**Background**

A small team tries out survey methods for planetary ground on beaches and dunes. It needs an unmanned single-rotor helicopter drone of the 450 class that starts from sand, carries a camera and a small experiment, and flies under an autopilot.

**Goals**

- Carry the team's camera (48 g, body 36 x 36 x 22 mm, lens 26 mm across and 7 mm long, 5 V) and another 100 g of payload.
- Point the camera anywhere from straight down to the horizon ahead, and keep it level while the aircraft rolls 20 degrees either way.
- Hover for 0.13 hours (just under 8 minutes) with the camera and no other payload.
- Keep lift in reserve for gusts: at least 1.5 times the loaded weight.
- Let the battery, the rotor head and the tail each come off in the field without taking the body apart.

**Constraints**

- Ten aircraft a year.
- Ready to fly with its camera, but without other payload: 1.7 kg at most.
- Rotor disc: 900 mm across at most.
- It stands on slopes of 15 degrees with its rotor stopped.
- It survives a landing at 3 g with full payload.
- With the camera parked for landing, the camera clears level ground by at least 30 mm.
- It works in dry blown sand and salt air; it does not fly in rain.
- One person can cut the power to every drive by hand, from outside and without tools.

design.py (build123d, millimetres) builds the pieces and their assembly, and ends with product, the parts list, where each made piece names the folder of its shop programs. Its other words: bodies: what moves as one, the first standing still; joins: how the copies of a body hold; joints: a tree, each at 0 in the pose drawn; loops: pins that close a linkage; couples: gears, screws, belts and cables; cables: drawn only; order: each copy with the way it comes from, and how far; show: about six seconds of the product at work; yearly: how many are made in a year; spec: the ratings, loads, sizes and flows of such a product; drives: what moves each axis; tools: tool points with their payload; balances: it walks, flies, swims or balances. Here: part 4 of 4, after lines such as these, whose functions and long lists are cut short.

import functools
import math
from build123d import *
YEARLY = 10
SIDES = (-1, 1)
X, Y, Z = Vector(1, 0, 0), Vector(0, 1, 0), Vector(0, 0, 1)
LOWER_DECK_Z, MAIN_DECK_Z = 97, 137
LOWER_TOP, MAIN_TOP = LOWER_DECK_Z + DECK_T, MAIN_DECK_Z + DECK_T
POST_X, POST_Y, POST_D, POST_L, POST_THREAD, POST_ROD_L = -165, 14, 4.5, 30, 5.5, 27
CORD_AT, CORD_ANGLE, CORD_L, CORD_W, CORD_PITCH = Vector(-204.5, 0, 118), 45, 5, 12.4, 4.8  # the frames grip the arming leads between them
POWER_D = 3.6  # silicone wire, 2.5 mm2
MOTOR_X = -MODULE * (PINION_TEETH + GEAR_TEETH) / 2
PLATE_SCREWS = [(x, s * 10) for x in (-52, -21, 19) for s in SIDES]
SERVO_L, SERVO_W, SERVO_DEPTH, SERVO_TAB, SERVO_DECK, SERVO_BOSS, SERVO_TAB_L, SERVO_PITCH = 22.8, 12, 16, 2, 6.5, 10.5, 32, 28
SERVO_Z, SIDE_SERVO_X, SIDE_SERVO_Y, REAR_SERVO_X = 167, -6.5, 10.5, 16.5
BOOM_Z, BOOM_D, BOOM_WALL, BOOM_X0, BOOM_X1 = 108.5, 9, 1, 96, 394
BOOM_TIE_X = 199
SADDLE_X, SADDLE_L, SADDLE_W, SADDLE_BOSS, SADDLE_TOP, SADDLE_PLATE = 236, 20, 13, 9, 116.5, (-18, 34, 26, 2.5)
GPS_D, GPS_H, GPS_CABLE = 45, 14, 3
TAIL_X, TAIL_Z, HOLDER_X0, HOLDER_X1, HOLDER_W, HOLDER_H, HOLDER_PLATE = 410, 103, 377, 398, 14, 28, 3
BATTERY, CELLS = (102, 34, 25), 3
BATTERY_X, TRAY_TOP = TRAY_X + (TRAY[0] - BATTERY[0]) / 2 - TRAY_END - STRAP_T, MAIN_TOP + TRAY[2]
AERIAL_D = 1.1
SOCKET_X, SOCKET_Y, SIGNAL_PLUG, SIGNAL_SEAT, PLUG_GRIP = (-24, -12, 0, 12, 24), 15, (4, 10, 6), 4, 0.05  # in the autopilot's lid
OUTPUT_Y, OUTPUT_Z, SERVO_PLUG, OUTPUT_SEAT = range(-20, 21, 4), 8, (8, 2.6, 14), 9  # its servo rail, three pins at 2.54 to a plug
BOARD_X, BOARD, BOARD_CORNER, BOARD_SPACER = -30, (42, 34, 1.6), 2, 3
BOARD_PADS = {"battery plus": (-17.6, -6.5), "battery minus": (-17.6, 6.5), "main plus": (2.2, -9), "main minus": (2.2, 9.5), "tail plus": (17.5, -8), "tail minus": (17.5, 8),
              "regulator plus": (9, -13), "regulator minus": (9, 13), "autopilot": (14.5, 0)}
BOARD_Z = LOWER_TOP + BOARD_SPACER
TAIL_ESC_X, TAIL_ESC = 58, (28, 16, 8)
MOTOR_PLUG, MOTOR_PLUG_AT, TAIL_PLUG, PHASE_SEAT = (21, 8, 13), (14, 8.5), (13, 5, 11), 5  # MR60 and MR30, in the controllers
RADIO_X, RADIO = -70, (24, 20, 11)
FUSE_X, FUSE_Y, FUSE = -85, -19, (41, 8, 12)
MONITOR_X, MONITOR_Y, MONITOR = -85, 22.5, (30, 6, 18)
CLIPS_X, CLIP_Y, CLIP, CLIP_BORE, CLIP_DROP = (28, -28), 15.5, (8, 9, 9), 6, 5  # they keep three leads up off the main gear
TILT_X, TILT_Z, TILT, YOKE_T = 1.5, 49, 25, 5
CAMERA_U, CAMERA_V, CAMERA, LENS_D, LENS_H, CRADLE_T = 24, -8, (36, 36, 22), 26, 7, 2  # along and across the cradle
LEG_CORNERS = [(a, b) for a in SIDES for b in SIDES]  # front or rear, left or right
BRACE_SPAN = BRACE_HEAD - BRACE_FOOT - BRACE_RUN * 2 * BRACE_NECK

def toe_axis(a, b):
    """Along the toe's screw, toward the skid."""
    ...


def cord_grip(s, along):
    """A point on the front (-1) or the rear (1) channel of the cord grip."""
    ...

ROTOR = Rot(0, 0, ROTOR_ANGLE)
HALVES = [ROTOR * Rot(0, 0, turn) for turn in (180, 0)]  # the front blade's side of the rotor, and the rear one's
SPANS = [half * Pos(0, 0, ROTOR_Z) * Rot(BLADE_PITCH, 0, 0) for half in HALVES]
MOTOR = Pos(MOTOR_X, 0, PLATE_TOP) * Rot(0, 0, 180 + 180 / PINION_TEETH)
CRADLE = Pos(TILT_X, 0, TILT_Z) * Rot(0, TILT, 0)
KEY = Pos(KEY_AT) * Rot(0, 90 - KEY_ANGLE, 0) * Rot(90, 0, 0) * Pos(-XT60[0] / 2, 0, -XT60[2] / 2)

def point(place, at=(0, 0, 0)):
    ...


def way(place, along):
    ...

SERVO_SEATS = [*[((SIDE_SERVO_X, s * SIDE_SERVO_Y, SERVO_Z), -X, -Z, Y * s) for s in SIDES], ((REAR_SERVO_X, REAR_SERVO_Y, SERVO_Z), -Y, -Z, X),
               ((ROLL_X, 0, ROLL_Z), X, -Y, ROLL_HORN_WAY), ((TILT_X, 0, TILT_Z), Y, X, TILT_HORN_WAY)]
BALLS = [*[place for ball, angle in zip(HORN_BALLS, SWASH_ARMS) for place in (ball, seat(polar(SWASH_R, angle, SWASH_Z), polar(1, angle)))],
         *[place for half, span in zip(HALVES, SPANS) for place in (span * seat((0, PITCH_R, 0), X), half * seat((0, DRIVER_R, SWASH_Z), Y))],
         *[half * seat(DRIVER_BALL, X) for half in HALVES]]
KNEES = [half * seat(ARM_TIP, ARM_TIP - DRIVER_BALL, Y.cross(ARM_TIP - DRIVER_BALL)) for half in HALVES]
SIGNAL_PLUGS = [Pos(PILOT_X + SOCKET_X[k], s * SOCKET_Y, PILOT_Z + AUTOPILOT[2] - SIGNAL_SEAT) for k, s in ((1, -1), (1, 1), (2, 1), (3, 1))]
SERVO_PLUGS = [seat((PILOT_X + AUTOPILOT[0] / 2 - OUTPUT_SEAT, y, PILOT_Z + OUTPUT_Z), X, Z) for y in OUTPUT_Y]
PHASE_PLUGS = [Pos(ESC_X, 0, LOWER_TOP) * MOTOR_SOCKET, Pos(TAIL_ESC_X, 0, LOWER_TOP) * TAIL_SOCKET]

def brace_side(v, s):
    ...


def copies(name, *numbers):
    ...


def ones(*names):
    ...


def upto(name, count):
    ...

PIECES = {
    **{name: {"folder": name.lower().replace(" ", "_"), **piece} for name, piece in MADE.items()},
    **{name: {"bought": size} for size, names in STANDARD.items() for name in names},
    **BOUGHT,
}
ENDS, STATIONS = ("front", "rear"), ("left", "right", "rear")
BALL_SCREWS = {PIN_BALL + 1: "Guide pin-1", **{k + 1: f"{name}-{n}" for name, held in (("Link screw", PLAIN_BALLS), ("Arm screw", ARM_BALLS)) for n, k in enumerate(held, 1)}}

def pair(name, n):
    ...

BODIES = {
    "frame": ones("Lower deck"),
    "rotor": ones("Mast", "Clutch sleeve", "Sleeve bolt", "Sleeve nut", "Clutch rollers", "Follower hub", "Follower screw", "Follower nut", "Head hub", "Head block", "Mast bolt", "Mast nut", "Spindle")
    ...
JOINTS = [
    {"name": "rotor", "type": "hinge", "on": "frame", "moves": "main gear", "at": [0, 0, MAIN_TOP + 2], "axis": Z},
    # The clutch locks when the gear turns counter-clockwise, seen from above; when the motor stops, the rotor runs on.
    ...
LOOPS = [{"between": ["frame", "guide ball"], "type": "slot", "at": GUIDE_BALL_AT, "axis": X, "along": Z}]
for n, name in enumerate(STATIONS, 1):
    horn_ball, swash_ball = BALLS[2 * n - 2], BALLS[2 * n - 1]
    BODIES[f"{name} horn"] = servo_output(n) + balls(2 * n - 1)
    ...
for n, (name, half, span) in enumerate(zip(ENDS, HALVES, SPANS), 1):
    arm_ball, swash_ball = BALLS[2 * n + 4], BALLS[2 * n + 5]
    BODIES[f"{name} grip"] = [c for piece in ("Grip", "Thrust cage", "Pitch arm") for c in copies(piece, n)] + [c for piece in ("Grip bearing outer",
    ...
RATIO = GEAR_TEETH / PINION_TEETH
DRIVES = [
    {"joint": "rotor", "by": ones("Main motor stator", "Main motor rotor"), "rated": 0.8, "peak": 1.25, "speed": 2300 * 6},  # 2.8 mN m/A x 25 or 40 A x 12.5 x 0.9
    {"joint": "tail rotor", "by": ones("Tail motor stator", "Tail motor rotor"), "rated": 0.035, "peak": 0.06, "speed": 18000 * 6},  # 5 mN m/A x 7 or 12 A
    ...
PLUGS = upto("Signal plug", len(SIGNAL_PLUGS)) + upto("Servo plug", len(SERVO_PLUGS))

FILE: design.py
# Every thread in metal that has no nylon-insert nut takes thread-locker, and the acetal link ends lock their own rods; no join says so
JOINS = [
    # Knurled, and sunk in with heat
    ["Rail insert-1", "Left rail-1", "press"], ["Rail insert-2", "Right rail-1", "press"],
    *[[insert, host, "press"] for name, host in (("Tower insert", "Servo tower-1"), ("Saddle insert", "Saddle-1")) for insert in upto(name, 2)],
    ["Label plate-1", "Left frame-1", "glue"], ["Label plate-2", "Right frame-1", "glue"],
    *[[f"Skid eye-{n}", f"Skid-{2 - n % 2}", "glue"] for n in range(1, 5)], *[[f"Brace eye-{n}", f"Brace-{(n + 1) // 2}", "glue"] for n in range(1, 5)],
    *[[f"Horn-{n}", f"Servo shaft-{n}", "press"] for n in range(1, 6)],  # a spline, held on by the horn's screw
    # The bearings and the clutch go in with retaining compound as well
    ["Mast bearing outer-1", "Drive plate-1", "press"], ["Mast bearing outer-2", "Bearing cup-1", "press"], ["Clutch-1", "Gear hub-1", "press"],
    ["Pinion bearing outer-1", "Pinion cage-1", "press"],
    ["Swash race-1", "Swash inner ring-1", "press"], ["Swash bearing inner-1", "Swash inner ring-1", "press"], ["Swash bearing outer-1", "Swash outer ring-1", "press"],
    *[[f"Grip bearing outer-{2 * n - 1}", f"Grip-{n}", "press"] for n in (1, 2)],  # the inboard ones; the outboard ones are greased, and float
    *[["Boom-1", clamp, "clamp"] for clamp in ones("Clamp cap", "Saddle", "Tail holder")], ["Boom grommet-1", "Boom-1", "press"], ["Tail guard-1", "Tail holder-1", "glue"],
    ["Battery pad-1", "Battery tray-1", "glue"], *[["Battery strap-1", other, "tie"] for other in ones("Battery", "Battery tray")],
    ["Boom tie-1", "Boom-1", "tie"], *[[f"Skid tie-{n}", f"Skid-{(n + 1) // 2}", "tie"] for n in range(1, 5)],
    # Their sprung contacts hold them, and they pull out by hand
    *[[plug, "Autopilot-1", "press"] for plug in PLUGS], ["Motor plug-1", "Main controller-1", "press"], ["Tail plug-1", "Tail controller-1", "press"],
    *[[pad, other, "glue"] for pad in upto("Foam pad", 4) for other in ones("Avionics tray", "Autopilot")], *[[tie, "Avionics tray-1", "tie"] for tie in upto("Cable tie", 2)],
    *[[f"Gimbal damper-{n}", other, "glue"] for n, plate in ((1, "Gimbal mount"), (2, "Damper plate")) for other in ones("Belly bracket", plate)],
    *[[clip, "Main deck-1", "glue"] for clip in upto("Cable clip", 4)],
    # These sit on double-sided tape, and peel off to be changed
    ["Satellite receiver-1", "Saddle-1", "glue"], *[[box, "Lower deck-1", "glue"] for box in ones("Main controller", "Tail controller", "Fuse")],
    *[[box, "Main deck-1", "glue"] for box in ones("Servo regulator", "Radio receiver", "Telemetry radio", "Cell monitor")],
]


def put(names, side=None, travel=30):
    names = [names] if isinstance(names, str) else names
    return {"put": names} if side is None else {"put": names, "from": Vector(side).normalized(), "travel": travel}


def tied(names):
    return {"put": names, "in_place": "tied"}


def group(name, side, travel, *steps):
    """Built aside, then put in as one."""
    return [{"group": name, "steps": list(steps)}, put("@" + name, side, travel)]


def sided(name, travel=30):
    return [put(f"{name}-{n}", Y * s, travel) for n, s in enumerate(SIDES, 1)]


def bearing(name, n):
    return [f"{name} outer-{n}", f"{name} inner-{n}"]


def servo_steps(n):
    """The camera's roll (4) and tilt (5) servo."""
    shaft = SERVO_SEATS[n - 1][1]
    return [put([f"Servo shaft-{n}", *(["Servo-4"] if n == 4 else ones("Tilt servo", "Case screw"))], -shaft, 45), put(pair("Gimbal servo screw", n - 3), -shaft, 12),
            put(f"Horn-{n}", shaft, 8), put(f"Horn screw-{n}", shaft, 10)]


def link_group(n, rod, side):
    along = point(BALLS[2 * n - 1]) - point(BALLS[2 * n - 2])
    return group(f"link {n}", side, 30, put(rod), put([f"Link end-{2 * n - 1}", f"Link ball-{2 * n - 1}"], -along, 10), put([f"Link end-{2 * n}", f"Link ball-{2 * n}"], along, 10))


def ball_screw(k):
    return put(BALL_SCREWS[k], way(BALLS[k - 1], Z), 25)


def link_steps(n, rod, side):
    return [*link_group(n, rod, side), ball_screw(2 * n - 1), ball_screw(2 * n)]


def side_servo_steps(n):
    """The link is screwed to the horn before this goes on its spline."""
    return [put([f"Servo-{n}", f"Servo shaft-{n}"], -X, 45), put(pair("Servo screw", n), -X, 12),
            *group(f"horn {n}", -X, 30, put(f"Horn-{n}"), *link_group(n, f"Servo rod-{n}", X), ball_screw(2 * n - 1)), put(f"Horn screw-{n}", -X, 10)]


def grip_steps(n):
    span = SPANS[n - 1]
    outward, up = way(span, X), way(span, Z)
    inside = ([f"Thrust cage-{n}", f"Thrust race-{n}"], f"Thrust shim-{n}", bearing("Grip bearing", 2 * n))
    return [put(f"Damper-{n}", outward, 20), put(f"Damper spacer-{n}", outward, 20),
            *group(f"grip {n}", outward, 25, put(f"Grip-{n}"), put(bearing("Grip bearing", 2 * n - 1), -outward, 8), *[put(names, outward, 22) for names in inside]),
            put(f"Spindle washer-{n}", outward, 25), put(f"Spindle screw-{n}", outward, 25),
            put(f"Pitch arm-{n}", way(span, Y), 30), put(f"Grip plate-{2 * n - 1}", -up, 15), put(f"Grip plate-{2 * n}", up, 15),
            put(f"Blade bolt-{2 * n - 1}", up, 25), put(f"Blade nut-{2 * n - 1}", -up, 10)]


def follower_steps(n):
    near = -way(HALVES[n - 1], Y)
    return [put(f"Follower stud-{n}", way(KNEES[n - 1], Z), 12), put(f"Follower eye-{n}", way(KNEES[n - 1], Z), 8), put(f"Follower arm-{n}", near, 15),
            put(f"Pivot bush-{2 * n - 1}", near, 10), put(f"Pivot screw-{2 * n - 1}", near, 12),
            put(f"Pivot bush-{2 * n}", -near, 10), put(f"Pivot screw-{2 * n}", -near, 12)]


def follower_link_steps(n):
    outward = way(HALVES[n - 1], X)
    return [put([f"Link end-{10 + n}", f"Link ball-{10 + n}"], outward, 12), put(BALL_SCREWS[10 + n], outward, 10)]


ROTOR_X, ROTOR_Y = way(ROTOR, X), way(ROTOR, Y)
# The wires go in with the pieces that they pass, the arming leads before the frames close on them; the order has no step for a cable
# In service the battery lifts out once its strap is open, the head lifts off after its mast bolt, and the tail comes off at its clamp, braces and plug.
# The main deck lifts off with the whole drive once its six screws and its plugs are out, and the socket's holder and the regulator are let down from it.
ORDER = [
    # lower deck, landing gear, power and tail
    put("Lower deck-1"), put(upto("Leg", 4), -Z), put(upto("Leg screw", 4), Z), put(upto("Leg nut", 4), -Z, 6),
    *[step for n, (side, s) in enumerate(zip(("Left", "Right"), SIDES), 1) for step in group(f"rail {n}", -Z, 30, put(f"{side} rail-1"), put(f"Rail insert-{n}", Y * s, 10))],
    put(upto("Rail screw", 2), Z), put(upto("Standoff", 6), Z), put(upto("Rail bolt", 6), -Z),
    *[step for n, s in enumerate(SIDES, 1) for step in group(f"skid {n}", Y * s, 30, put(f"Skid-{n}"), put(f"Skid eye-{n}", -X, 15), put(f"Skid eye-{n + 2}", X, 15))],
    *[step for n, corner in enumerate(LEG_CORNERS, 1) for step in (put(f"Toe bolt-{n}", -toe_axis(*corner), 25), put(f"Toe nut-{n}", toe_axis(*corner), 6))],
    put(upto("Board spacer", 4), Z), put("Power board-1", Z), put(upto("Board screw", 4), Z), put(upto("Board nut", 4), -Z),
    put(ones("Main controller", "Tail controller", "Fuse", "Clamp base"), Z, 50), put("Wire shield-1", Z), put(upto("Shield screw", 4), -Z, 12),
    *group("tail", Z, 40, put("Boom-1"), put("Boom grommet-1", -X, 8), *group("saddle", X, 190, put("Saddle-1"), *sided("Saddle insert", 5)),
           put("Saddle bolt-1", -Y, 15), put("Saddle nut-1", Y, 6),
           put("Tail holder-1", X, 30), put(upto("Holder bolt", 2), Z, 15), put(upto("Holder nut", 2), -Z, 6), put("Tail guard-1", -Z, 20),
           put(ones("Tail motor stator", "Tail motor rotor"), Y),
           put(upto("Tail motor screw", 4), -Y, 15), put("Satellite receiver-1", Z)),
    put("Clamp cap-1", Z), put(upto("Clamp bolt", 4), Z), put(upto("Clamp nut", 4), -Z),
    *[step for n, s in enumerate(SIDES, 1) for step in group(f"brace {n}", Y * s, 30, put(f"Brace-{n}"),
            put(f"Brace eye-{2 * n - 1}", -brace_side(BRACE_SPAN, s), 15), put(f"Brace eye-{2 * n}", brace_side(BRACE_SPAN, s), 15))],
    *sided("Brace screw"), *sided("Saddle screw"), put("Tail plug-1", X, 8), tied(["Boom tie-1", *upto("Skid tie", 4)]),
    # main deck with the drive; the motor finds its place on the cage's bearing before its screws are tightened
    *group("upper", Z, 60, put("Main deck-1"),
           *group("drive", Z, 40, put("Drive plate-1"), put(bearing("Mast bearing", 1), -Z, 10), put(upto("Bearing pillar", 2), Z, 10), put(upto("Pillar screw", 2), -Z, 15),
                  *group("motor", Z, 40, put(ones("Main motor stator", "Main motor rotor", "Main motor cap")), put("Pinion-1", -Z), put("Pinion set screw-1", way(MOTOR, X), 8)),
                  *group("cage", -Z, 35, put("Pinion cage-1"), put(bearing("Pinion bearing", 1), Z, 30)), put(upto("Motor screw", 2), -Z)),
           put(upto("Plate screw", len(PLATE_SCREWS)), -Z),
           put(ones("Battery tray", "Avionics tray", "Cell monitor"), Z), put(upto("Tray screw", 6), -Z),
           put(ones("Battery socket", "Battery plug"), -Z), put("Socket holder-1", -Z), put(upto("Socket screw", 2), -Z),
           *group("tower", Z, 50, put("Servo tower-1"), put(upto("Tower insert", 2), -Z, 6), *side_servo_steps(1), *side_servo_steps(2),
                  *group("rear servo", X, 45, put(["Servo-3", "Servo shaft-3"]), put("Horn-3", -Y, 8), put("Horn screw-3", -Y, 10)), put(pair("Servo screw", 3), -Y, 12),
                  *group("guide", X, 30, put("Swash guide-1"), put("Guide ball-1", -Z)), put(upto("Guide screw", 2), X)),
           put(upto("Tower bolt", 2), -Z),
           *group("cup", Z, 15, put("Bearing cup-1"), put(bearing("Mast bearing", 2), Z, 10)), put(upto("Cup screw", 2), Z),
           put(upto("Nose post", 2), -Z), put(upto("Post screw", 2), Z), put(upto("Post rod", 2), -Z),
           put(ones("Servo regulator", "Radio receiver", "Telemetry radio") + upto("Cable clip", 4), -Z), tied(upto("Cable tie", 2)),
           {"group": "gear", "steps": [put("Gear hub-1"), put(ones("Clutch", "Clutch rollers"), Z, 18), put("Main gear-1", Z, 15), put(upto("Gear screw", 4), Z, 12),
                                       put("Clutch sleeve-1", Z, 18)]},
           {"put": ["@gear"], "path": [[0, 0, -1.2], [4.2, 0, 0], [0, 0, -35]]},  # it slides into the cage's window from the rear
           put("Mast-1", Z, 90), put("Sleeve bolt-1", -ROTOR_Y, 20), put("Sleeve nut-1", ROTOR_Y, 10), put("Collar-1", Z, 65), put("Collar set screw-1", -ROTOR_Y, 8),
           put("Collar-2", -Z, 10), put("Collar set screw-2", ROTOR_X, 8)),
    put(upto("Deck screw", 6), Z, 20), put("Motor plug-1", Y, 10),
    # swashplate and head
    *group("swashplate", Z, 60, put("Swash inner ring-1"), put(ones("Swash race", "Swash ball"), Z, 10), *follower_link_steps(1), *follower_link_steps(2),
           *group("swash bearing", -Z, 20, put("Swash outer ring-1"), put(bearing("Swash bearing", 1), Z, 15), put("Bore ring-1", Z, 10)), put("Spigot ring-1", -Z, 5)),
    ball_screw(2), ball_screw(4), *link_steps(3, "Servo rod-3", -Y),
    put("Follower hub-1", Z), put("Follower screw-1", -ROTOR_Y, 16), put("Follower nut-1", ROTOR_Y, 10), *follower_steps(1), *follower_steps(2),
    put("Head hub-1", Z, 15), put("Mast bolt-1", -ROTOR_Y), put("Mast nut-1", ROTOR_Y, 10),
    *group("head", Z, 20, put("Head block-1"), put("Spindle-1", ROTOR_X, 50), *grip_steps(1), *grip_steps(2)),
    put(upto("Head bolt", 4), Z), *[{"put": pair("Head nut", n), "path": [Z * -4.7, ROTOR_X * (12 * s)]} for n, s in enumerate(SIDES, 1)],
    *link_steps(4, "Pitch rod-1", -ROTOR_Y), *link_steps(5, "Pitch rod-2", ROTOR_Y),
    # equipment, camera, frames and blades
    put(upto("Foam pad", 4), Z), put("Autopilot-1", Z), put(PLUGS[:len(SIGNAL_PLUGS)], Z, 8), put(PLUGS[len(SIGNAL_PLUGS):], X, 12),
    put("Battery pad-1", Z), put("Battery-1", Z, 40), tied(ones("Battery strap")), put(ones("Arming socket", "Arming key"), -Z),
    *group("gimbal", -Z, 25, put("Gimbal mount-1"), put("Gimbal damper-1", Z), put("Belly bracket-1", Z), put("Gimbal damper-2", Z), put("Damper plate-1", Z),
           put(upto("Mount bolt", 2), -Z), put(upto("Mount nut", 2), Z), *servo_steps(4),
           put("Gimbal yoke-1", X, 10), put(copies("Yoke screw", 1, 2), X, 10),
           *group("camera", -Y, 45, put("Camera cradle-1"), *servo_steps(5), put("Camera-1", way(CRADLE, X), 25), *sided("Camera screw", 10)),
           put(copies("Yoke screw", 3, 4), Y, 10)),
    put(upto("Bracket screw", 2), -Z, 12),
    put("Payload plate-1", -Z), put(upto("Payload screw", 4), -Z, 12),
    put("Left frame-1", -Y, 70), put("Right frame-1", Y, 70), *sided("Frame bolt"), put(upto("Tab screw", 4), -Z, 12), put(upto("Bridge screw", 2), Y, 50),
    *sided("Label plate"),
    *[step for n, span in enumerate(SPANS, 1) for step in (put(f"Blade-{n}", way(span, X)), put(f"Blade bolt-{2 * n}", way(span, Z)),
            put(f"Blade nut-{2 * n}", -way(span, Z), 10))],
    put("Propeller-1", Y), put("Propeller nut-1", Y),
]


def wire(d, finish, *points):
    """A cable through points on the frame, or (body, point); it runs from each point's neighbour to the other."""
    spots = [(p[0], Vector(p[1])) if isinstance(tuple(p)[0], str) else ("frame", Vector(p)) for p in points]
    runs = [(b[1] - a[1]).normalized() for a, b in zip(spots, spots[1:])]
    ways = [runs[0], *[(a + b).normalized() for a, b in zip(runs, runs[1:])], runs[-1]]
    return {"d": d, "finish": finish, "through": [[body, at, along] for (body, at), along in zip(spots, ways)]}


def lead(*points, d=1):
    """A three-core lead: minus, plus and signal lie together along one way."""
    through, side, sides = wire(d, SOOT, *points)["through"], Y, []
    for _, _, along in through:
        side = (side - along * side.dot(along)).normalized()
        sides.append(side * (0.58 * d))
    return [{"d": d, "finish": finish, "through": [[body, at + side.rotate(Axis((0, 0, 0), along), 120 * k), along] for (body, at, along), side in zip(through, sides)]}
            for k, finish in enumerate((BROWN, RED, SOOT))]


def pad(name):
    """A wire's last points, down onto a terminal of the power board."""
    x, y = BOARD_PADS[name]
    return [(BOARD_X + x, y, BOARD_Z + BOARD[2] + 2), (BOARD_X + x, y, BOARD_Z + BOARD[2])]


def lid(k):
    """A wire's first points, up out of a plug in the autopilot's lid."""
    return [point(SIGNAL_PLUGS[k], (0, 0, SIGNAL_PLUG[2] + rise)) for rise in (0, 1.5)]


def rail(k):
    return [point(SERVO_PLUGS[k], (0, 0, SERVO_PLUG[2] + run)) for run in (0, 2)]


def over_stern(k, z):
    """From a plug on the servo rail, round the tray's rear end, and forward under it."""
    y = OUTPUT_Y[k]
    return [*rail(k), (137.5, y, 152), (138, y, 138), (133, y, z + 2), (120, y, z)]


def under_pilot(k):
    """From a plug on the servo rail, and forward between the foam pads."""
    y = OUTPUT_Y[k]
    return [*rail(k), (135.5, y, 153.5), (131, y, 148.3), (122, y, 148), (100, y, 148), (72, y, 148), (45, y, 148)]


def clipped(y):
    """Forward over the main gear, through the clips under the main deck."""
    return [(x + run, y, MAIN_DECK_Z - CLIP_DROP) for x in CLIPS_X for run in (9, 4, -4, -9)]


def phase(k, across, *runs):
    """A wire's first points, out of a controller's plug."""
    return [point(PHASE_PLUGS[k], (across, 0, (MOTOR_PLUG, TAIL_PLUG)[k][2] + run)) for run in runs]


def gripped(s):
    """Up through the cord grip."""
    return [cord_grip(s, along) for along in (-CORD_L / 2, 0, CORD_L / 2)]


RED, SOOT, BROWN, PALE = "#8e1f22 rubber", "black rubber", "#4a2a22 rubber", "#c9c9cc rubber"
FUSE_FRONT, FUSE_REAR = [Vector(FUSE_X + s * FUSE[0] / 2, FUSE_Y, LOWER_TOP + FUSE[2] / 2) for s in SIDES]
MONITOR_FRONT, MONITOR_REAR = [Vector(MONITOR_X + s * MONITOR[0] / 2, MONITOR_Y, MAIN_TOP + MONITOR[2] / 2) for s in SIDES]
# Supply rails
#   11.1 V, 55 A peak, 15 A in hover: battery -> XT60 pair -> 60 A fuse -> arming key, both in the plus lead -> power board (four 2 milliohm shunts side by side).
#     Pulling the key at the nose cuts every drive; the radio's motor interlock stops both rotors through the autopilot.
#     Nothing may cut the rotor in the air: the cell monitor warns the pilot by radio, and the autopilot lands on low voltage. The pack is charged off the aircraft.
#   11.1 V from the board, after the shunt: main controller (40 A), tail controller (12 A), servo regulator (2.5 A).
#   5 V, 3 A from the regulator's first output to the flight bank of the servo rail: three swash servos, 2.4 A at stall, through a plug of 3 A.
#   5 V, 3 A from its second output to the camera bank: two servos and the camera, 2.2 A, through a plug of their own. A fault there leaves the flight bank up.
#   5 V, 1 A from the board's converter: autopilot, and through it satellite receiver, radio receiver and telemetry radio.
# Drives and sensors; the servo rail's plugs from left to right
#   Camera bank: regulator, tilt servo, camera, roll servo. Flight bank: left, rear and right swash servo, tail controller, main controller, radio receiver, regulator.
#   Main motor: three phases from its plug in the main controller. Tail motor: three phases through the boom from its plug in the tail controller.
#   Each servo has one three-core lead and its own potentiometer. Current and voltage: power board to the autopilot's lid. No axis has a brake or an encoder.
BATTERY_FRONT = BATTERY_X - BATTERY[0] / 2
CABLES = [
    *[wire(POWER_D, finish, (BATTERY_FRONT, 2 * y, 153), (-169, 2 * y, 153), (-178, 1.5 * y, 144), (-170, y, 134.3), (-158, y, 133.5), (-144, y, 133))
      for y, finish in ((-4, RED), (4, SOOT))],  # battery to its plug
    wire(POWER_D, SOOT, (-120, 4, 133), (-118, 4, 133), (-112, 4, 128), (-110, 4, 122), (-100, 4, 118.9), (-80, 5, 118.9), (-60, 6.5, 118.5), (-50, 7, 113),
         *pad("battery minus")),
    wire(POWER_D, SOOT, (-120, -4, 133), (-118, -4, 133), (-111.5, -8, 129), (-107, -15, 122), (-96, -21, 118), (-72, -21, 118), (-60, -16, 116), (-56.5, -15.5, 110),
         FUSE_REAR + X * 2, FUSE_REAR),  # plus, to the fuse
    wire(POWER_D, SOOT, FUSE_FRONT, FUSE_FRONT - X, (-112, -16.4, 105), (-121, -16, 104.5), (-134, -12, 104), (-160, -7, 104), (-178, -6, 105.5), (-187, -5, 111),
         (-193, -3.5, 120.5),
         (-199.5, -0.5, 124.3), *gripped(-1)[::-1], (-212, 0, 110), point(KEY, (-1.5, -3.6, 4)), point(KEY, (0, -3.6, 4))),  # on to the arming key
    wire(POWER_D, RED, point(KEY, (0, 3.6, 4)), point(KEY, (-1.5, 3.6, 4)), (-205.8, 0, 111), *gripped(1), (-196, 1.5, 119), (-190, 4, 112.5), (-181, 6, 105.5), (-160, 7, 104),
         (-134, 12, 104), (-118, 16.3, 103), (-104, 16.5, 101.2), (-92, 16.5, 101), (-68, 16, 101), (-59.5, 12, 102), (-57.5, 6.5, 109), (-57.5, 0, 113.5), (-52, -6, 113), *pad("battery plus")),
    *[wire(POWER_D, finish, (-63, s * 2, 107), (-56, s * 2, 107), (-46, s * 2, 109.5), (-37, s * 2.5, 110.8), (-30, s * 6.5, 110), *pad(name))
      for s, finish, name in ((-1, RED, "main plus"), (1, SOOT, "main minus"))],
    *[wire(3.2, finish, *phase(0, 6.5 * k, 0, 2), (-74 + 6.5 * k, 28, 110), (-63 + 5 * k, 30, 117 - k), (-49 + 4.4 * k, 30, 128 - k), (-42 + 3.6 * k, 30, 140), (MOTOR_X + 3.4 * k, 23, 147.2),
           (MOTOR_X + 3.4 * k, 13.6, 147.2)) for k, finish in ((-1, RED), (0, SOOT), (1, PALE))],  # main motor
    *[wire(2, finish, (TAIL_ESC_X - TAIL_ESC[0] / 2, s * 4, 103), (38, s * 5, 103), (25, s * 13, 103), (5, s * 14, 106), (-7, s * 11.5, 110), *pad(name))
      for s, finish, name in ((-1, RED, "tail plus"), (1, SOOT, "tail minus"))],
    *[wire(1.5, finish, (-88, s * 10, 128), (-87, s * 14, 127), (-76, s * 15, 123.5), (-58, s * 12, 120), (-48, s * 17.5, 113.5), (-32, s * 18.5, 111), (-23, s * 15, 109.5), *pad(name))
      for s, finish, name in ((-1, RED, "regulator plus"), (1, SOOT, "regulator minus"))],
    *[wire(1.9, finish, *phase(1, 3.5 * k, 0, 2), (87, 2 * k, 106 + z), *[(x, k, BOOM_Z + z) for x in (93, 96, 101, 130, BOOM_X1, HOLDER_X1)], (406, k - 3, 104 + z), (418, k - 4, 94 + z),
           (427 - k, 1, 87 + z), (423, 9 - k, 85 + z), (417 + z, 9 - k, 91.3 + z / 2)) for k, z, finish in ((-1, 0.6, SOOT), (1, 0.6, RED), (0, -1.2, SOOT))],  # tail motor
    wire(2.4, SOOT, (BATTERY_FRONT, 11, 160), (-167, 11.5, 159.5), (-169.5, 16, 156.5), (-163, 19.8, 153), (-150, 21.3, 150.5), (-138, 22, 149), MONITOR_FRONT - X * 8, MONITOR_FRONT),  # balance lead
    wire(1.2, SOOT, (MONITOR_X, MONITOR_Y, 157), (MONITOR_X, MONITOR_Y, 159), (MONITOR_X - 4, 21, 163), (MONITOR_X - 8, BATTERY[1] / 2, 163)),  # thermistor, taped to the pack
    wire(1.4, BROWN, MONITOR_REAR, MONITOR_REAR + X * 2, (-64, 27, 144), (-64, 29, 136), (-66, 23, 128), (-70, 15, 127.5), (RADIO_X, RADIO[1] / 2, 129)),  # monitor to the radio
    *[core for k, s in ((0, -1), (10, 1)) for core in lead(*over_stern(k, 125.5), (72, s * 18, 125.8), (58, s * 16.8, 130.5), *clipped(s * (CLIP_Y + 1.2)), (-66, s * 16.7, 132),
                                                           (-90, s * 16.7, 131), (-97, s * 14, 131), (-98, s * 10, 131), d=1.4)],  # both banks, from the regulator
    *lead(*rail(1), (139, -16.5, 152), (144, -21, 136), (149, -23, 123.5), (155, -23.5, 121.5), (160, -24, 125.5), (157, -25, 130), (152, -26, 126), (150.5, -22, 116), (152.5, -17, 104),
          (143.5, -16, 94), (130, -15.5, 92), (100, -15.5, 87), (76, -14, 80), (52, -12, 78), (30, -14, 79), (18, -17.5, 78), (9, -20, 71), (7, -16, 63),
          *[("camera", (TILT_X + 4, y, TILT_Z + z)) for y, z in ((-9, 11), (-8, SERVO_W / 2))]),  # tilt servo: round the stern, with its slack loops
    *lead(*rail(2), (139, -12, 152), (143, -11, 132), (148, -9.5, 116), (149.5, -10, 105), (142, -11, 94.5), (130, -12.5, 90), (100, -11, 86), (78, 0, 80), (55, 10, 76), (32, 22, 76.5),
          (16, 31, 72), (3, 33, 62), *[("camera", point(CRADLE, at)) for at in ((4, 31, 2), (20, 27, 6), (40, 24, 8), (46, 22, 8), (46, 18, 8))]),  # camera, likewise
    *lead(*over_stern(3, 125), (98, -7, 122.5), (89.5, -6, 112), (87, -5.5, 98), (78, -1, 86), (52, 12, 80), (28, 16.5, 79), (0, 17, 79), (-22, 17, 78.5), (-38, 17, 74),
          (-45, 12, 68), (-45, 6, 68)),  # roll servo
    *lead(*under_pilot(4), (32, -9, 151), (26, -12, 163), (18, -13, 169), (SIDE_SERVO_X + SERVO_DEPTH, -12, 169)),  # left servo
    *lead(*under_pilot(5), (37, 2, 152), (36, 18, 163), (31, 29, 169), (REAR_SERVO_X + SERVO_W / 2, 30, 169)),  # rear servo
    *lead(*under_pilot(6), (36, 10, 148), (30, 30, 150), (20, 37.5, 156), (7, 34, 165), (0, 24, 169), (-1, SIDE_SERVO_Y + SERVO_W / 2, 169)),  # right servo
    *lead(*over_stern(7, 125), (95, 7, 124), (78, 5, 118), (68, 4, 112), (67, 4, LOWER_TOP + TAIL_ESC[2])),  # tail controller's signal
    *lead(*over_stern(8, 123), (100, 11, 121.5), (80, -3, 120), (66, -12, 114), (52, -15, 109), (25, -18, 106), (-5, -20, 106), (-40, -24.5, 108), (-57, -28, 112), (-66, -24, 113.5), (-70, -18, 113.5),
          (-70, -13, 113)),  # main controller's signal
    *lead(*over_stern(9, 125.5), (80, 15, 126), (60, 14.2, 128), *clipped(CLIP_Y - 1.7), (-46, 13, 132), (-53, 8, 132), (-58, 6, 132)),  # radio receiver
    wire(GPS_CABLE, SOOT, *lid(0), (71, -21, 173.5), (72, -28, 167), (77, -31, 152), (84, -32, 136), (96, -29, 126), (118, -26, 123), (138, -24, 122), (150, -17, 122), (162, -13, 118), (180, -8, 111),
         *[(BOOM_TIE_X + run, -(BOOM_D + GPS_CABLE) / 2, BOOM_Z) for run in (-6, -2, 2)], (208, -6.3, 106.5), (218, -6.5, 101.5), (230, -8, 99), (244, -8, 99), (262, -8, 102.5), (273, -9, 111),
         (270, -4, 121.5), (SADDLE_X + GPS_D / 2, 0, 123)),  # satellite receiver
    wire(1.8, SOOT, *lid(1), (69, 21, 173), (66, 28, 167), (64, 31, 150), (64, 32, 130), (62, 27, 114), (52, 15, 108), (30, 19, 105), (8, 19, 106), (-8, 16, 110),
         (-14.5, 9, 113), (-15.8, 3, 113.2), (BOARD_X + BOARD_PADS["autopilot"][0], 0, BOARD_Z + BOARD[2] + 6)),  # power and sensing
    wire(1.4, BROWN, *lid(2), (86, 21, 175), (90, 29, 168), (92, 31, 145), (92, 30.5, 130.5), (92, 27, 127.7), (92, 22, 129.2), (92, 16, 131.7), (92, 13, 132)),  # telemetry
    wire(1.4, RED, *lid(3), (90, 10, 174), (74, 8, 177), (62, 2, 174), (64, -8, 174), (70, -11, 172), point(SIGNAL_PLUGS[0], (0, 3.5, SIGNAL_PLUG[2]))),  # compass, in the receiver's cable
    *[wire(AERIAL_D, PALE, (-79, s * 10, 134), (-80, s * 12, 134.5), (-86, s * 13.5, 135), (-102, s * 14, 135), (-114, s * 14, 132), (-124, s * 14, 130.5), (-138, s * 14, 133), (-155, s * 14, 136),
           *[(POST_X + (POST_D + AERIAL_D) / 2 + off, s * POST_Y, z) for off, z in ((0.8, 134.8), (0, 132.3), (0, 129), (0, 108))]) for s in SIDES],  # aerials, taped to the nose posts
]


def collective(angle):
    return {f"{name} servo": angle for name in STATIONS}


product = {
    "name": "Single-rotor survey helicopter", "yearly": YEARLY, "balances": True,
    "pieces": PIECES, "bodies": BODIES, "joins": JOINS, "joints": JOINTS, "loops": LOOPS, "drives": DRIVES, "order": ORDER, "cables": CABLES,
    "couples": [{"follows": "main motor", "drive": "rotor", "ratio": -RATIO, "between": ones("Pinion", "Main gear")}],
    "tools": [{"on": "Camera-1", "at": point(CRADLE, (CAMERA_U + LENS_D / 2 + 1, 0, CAMERA_V - LENS_H)), "payload_kg": 0.1}],
    "show": [
        {"move": {**collective(18), "camera tilt": -TILT}, "seconds": 1},
        {"move": {"left servo": 24, "right servo": -20, "rear servo": 0, "camera roll": 15}, "seconds": 0.8},
        {"move": {**collective(5), "camera roll": 0, "rotor": 360, "tail rotor": 1440}, "seconds": 1.6},
        {"move": {"left servo": 0, "right servo": 0, "rear servo": 14, "camera tilt": 0, "rotor": 1440, "tail rotor": 5760}, "seconds": 2.6, "steady": True},
    ],
    "spec": {"grams": 1485, "volts": 11.1, "watts": 162, "run_hours": 0.13,
             "loads": [{"on": "Head block-1", "newtons": 40, "way": -Z},  # a landing at 3 g
                       {"on": "Tail motor stator-1", "newtons": 3, "way": Y}]},  # full tail thrust
}
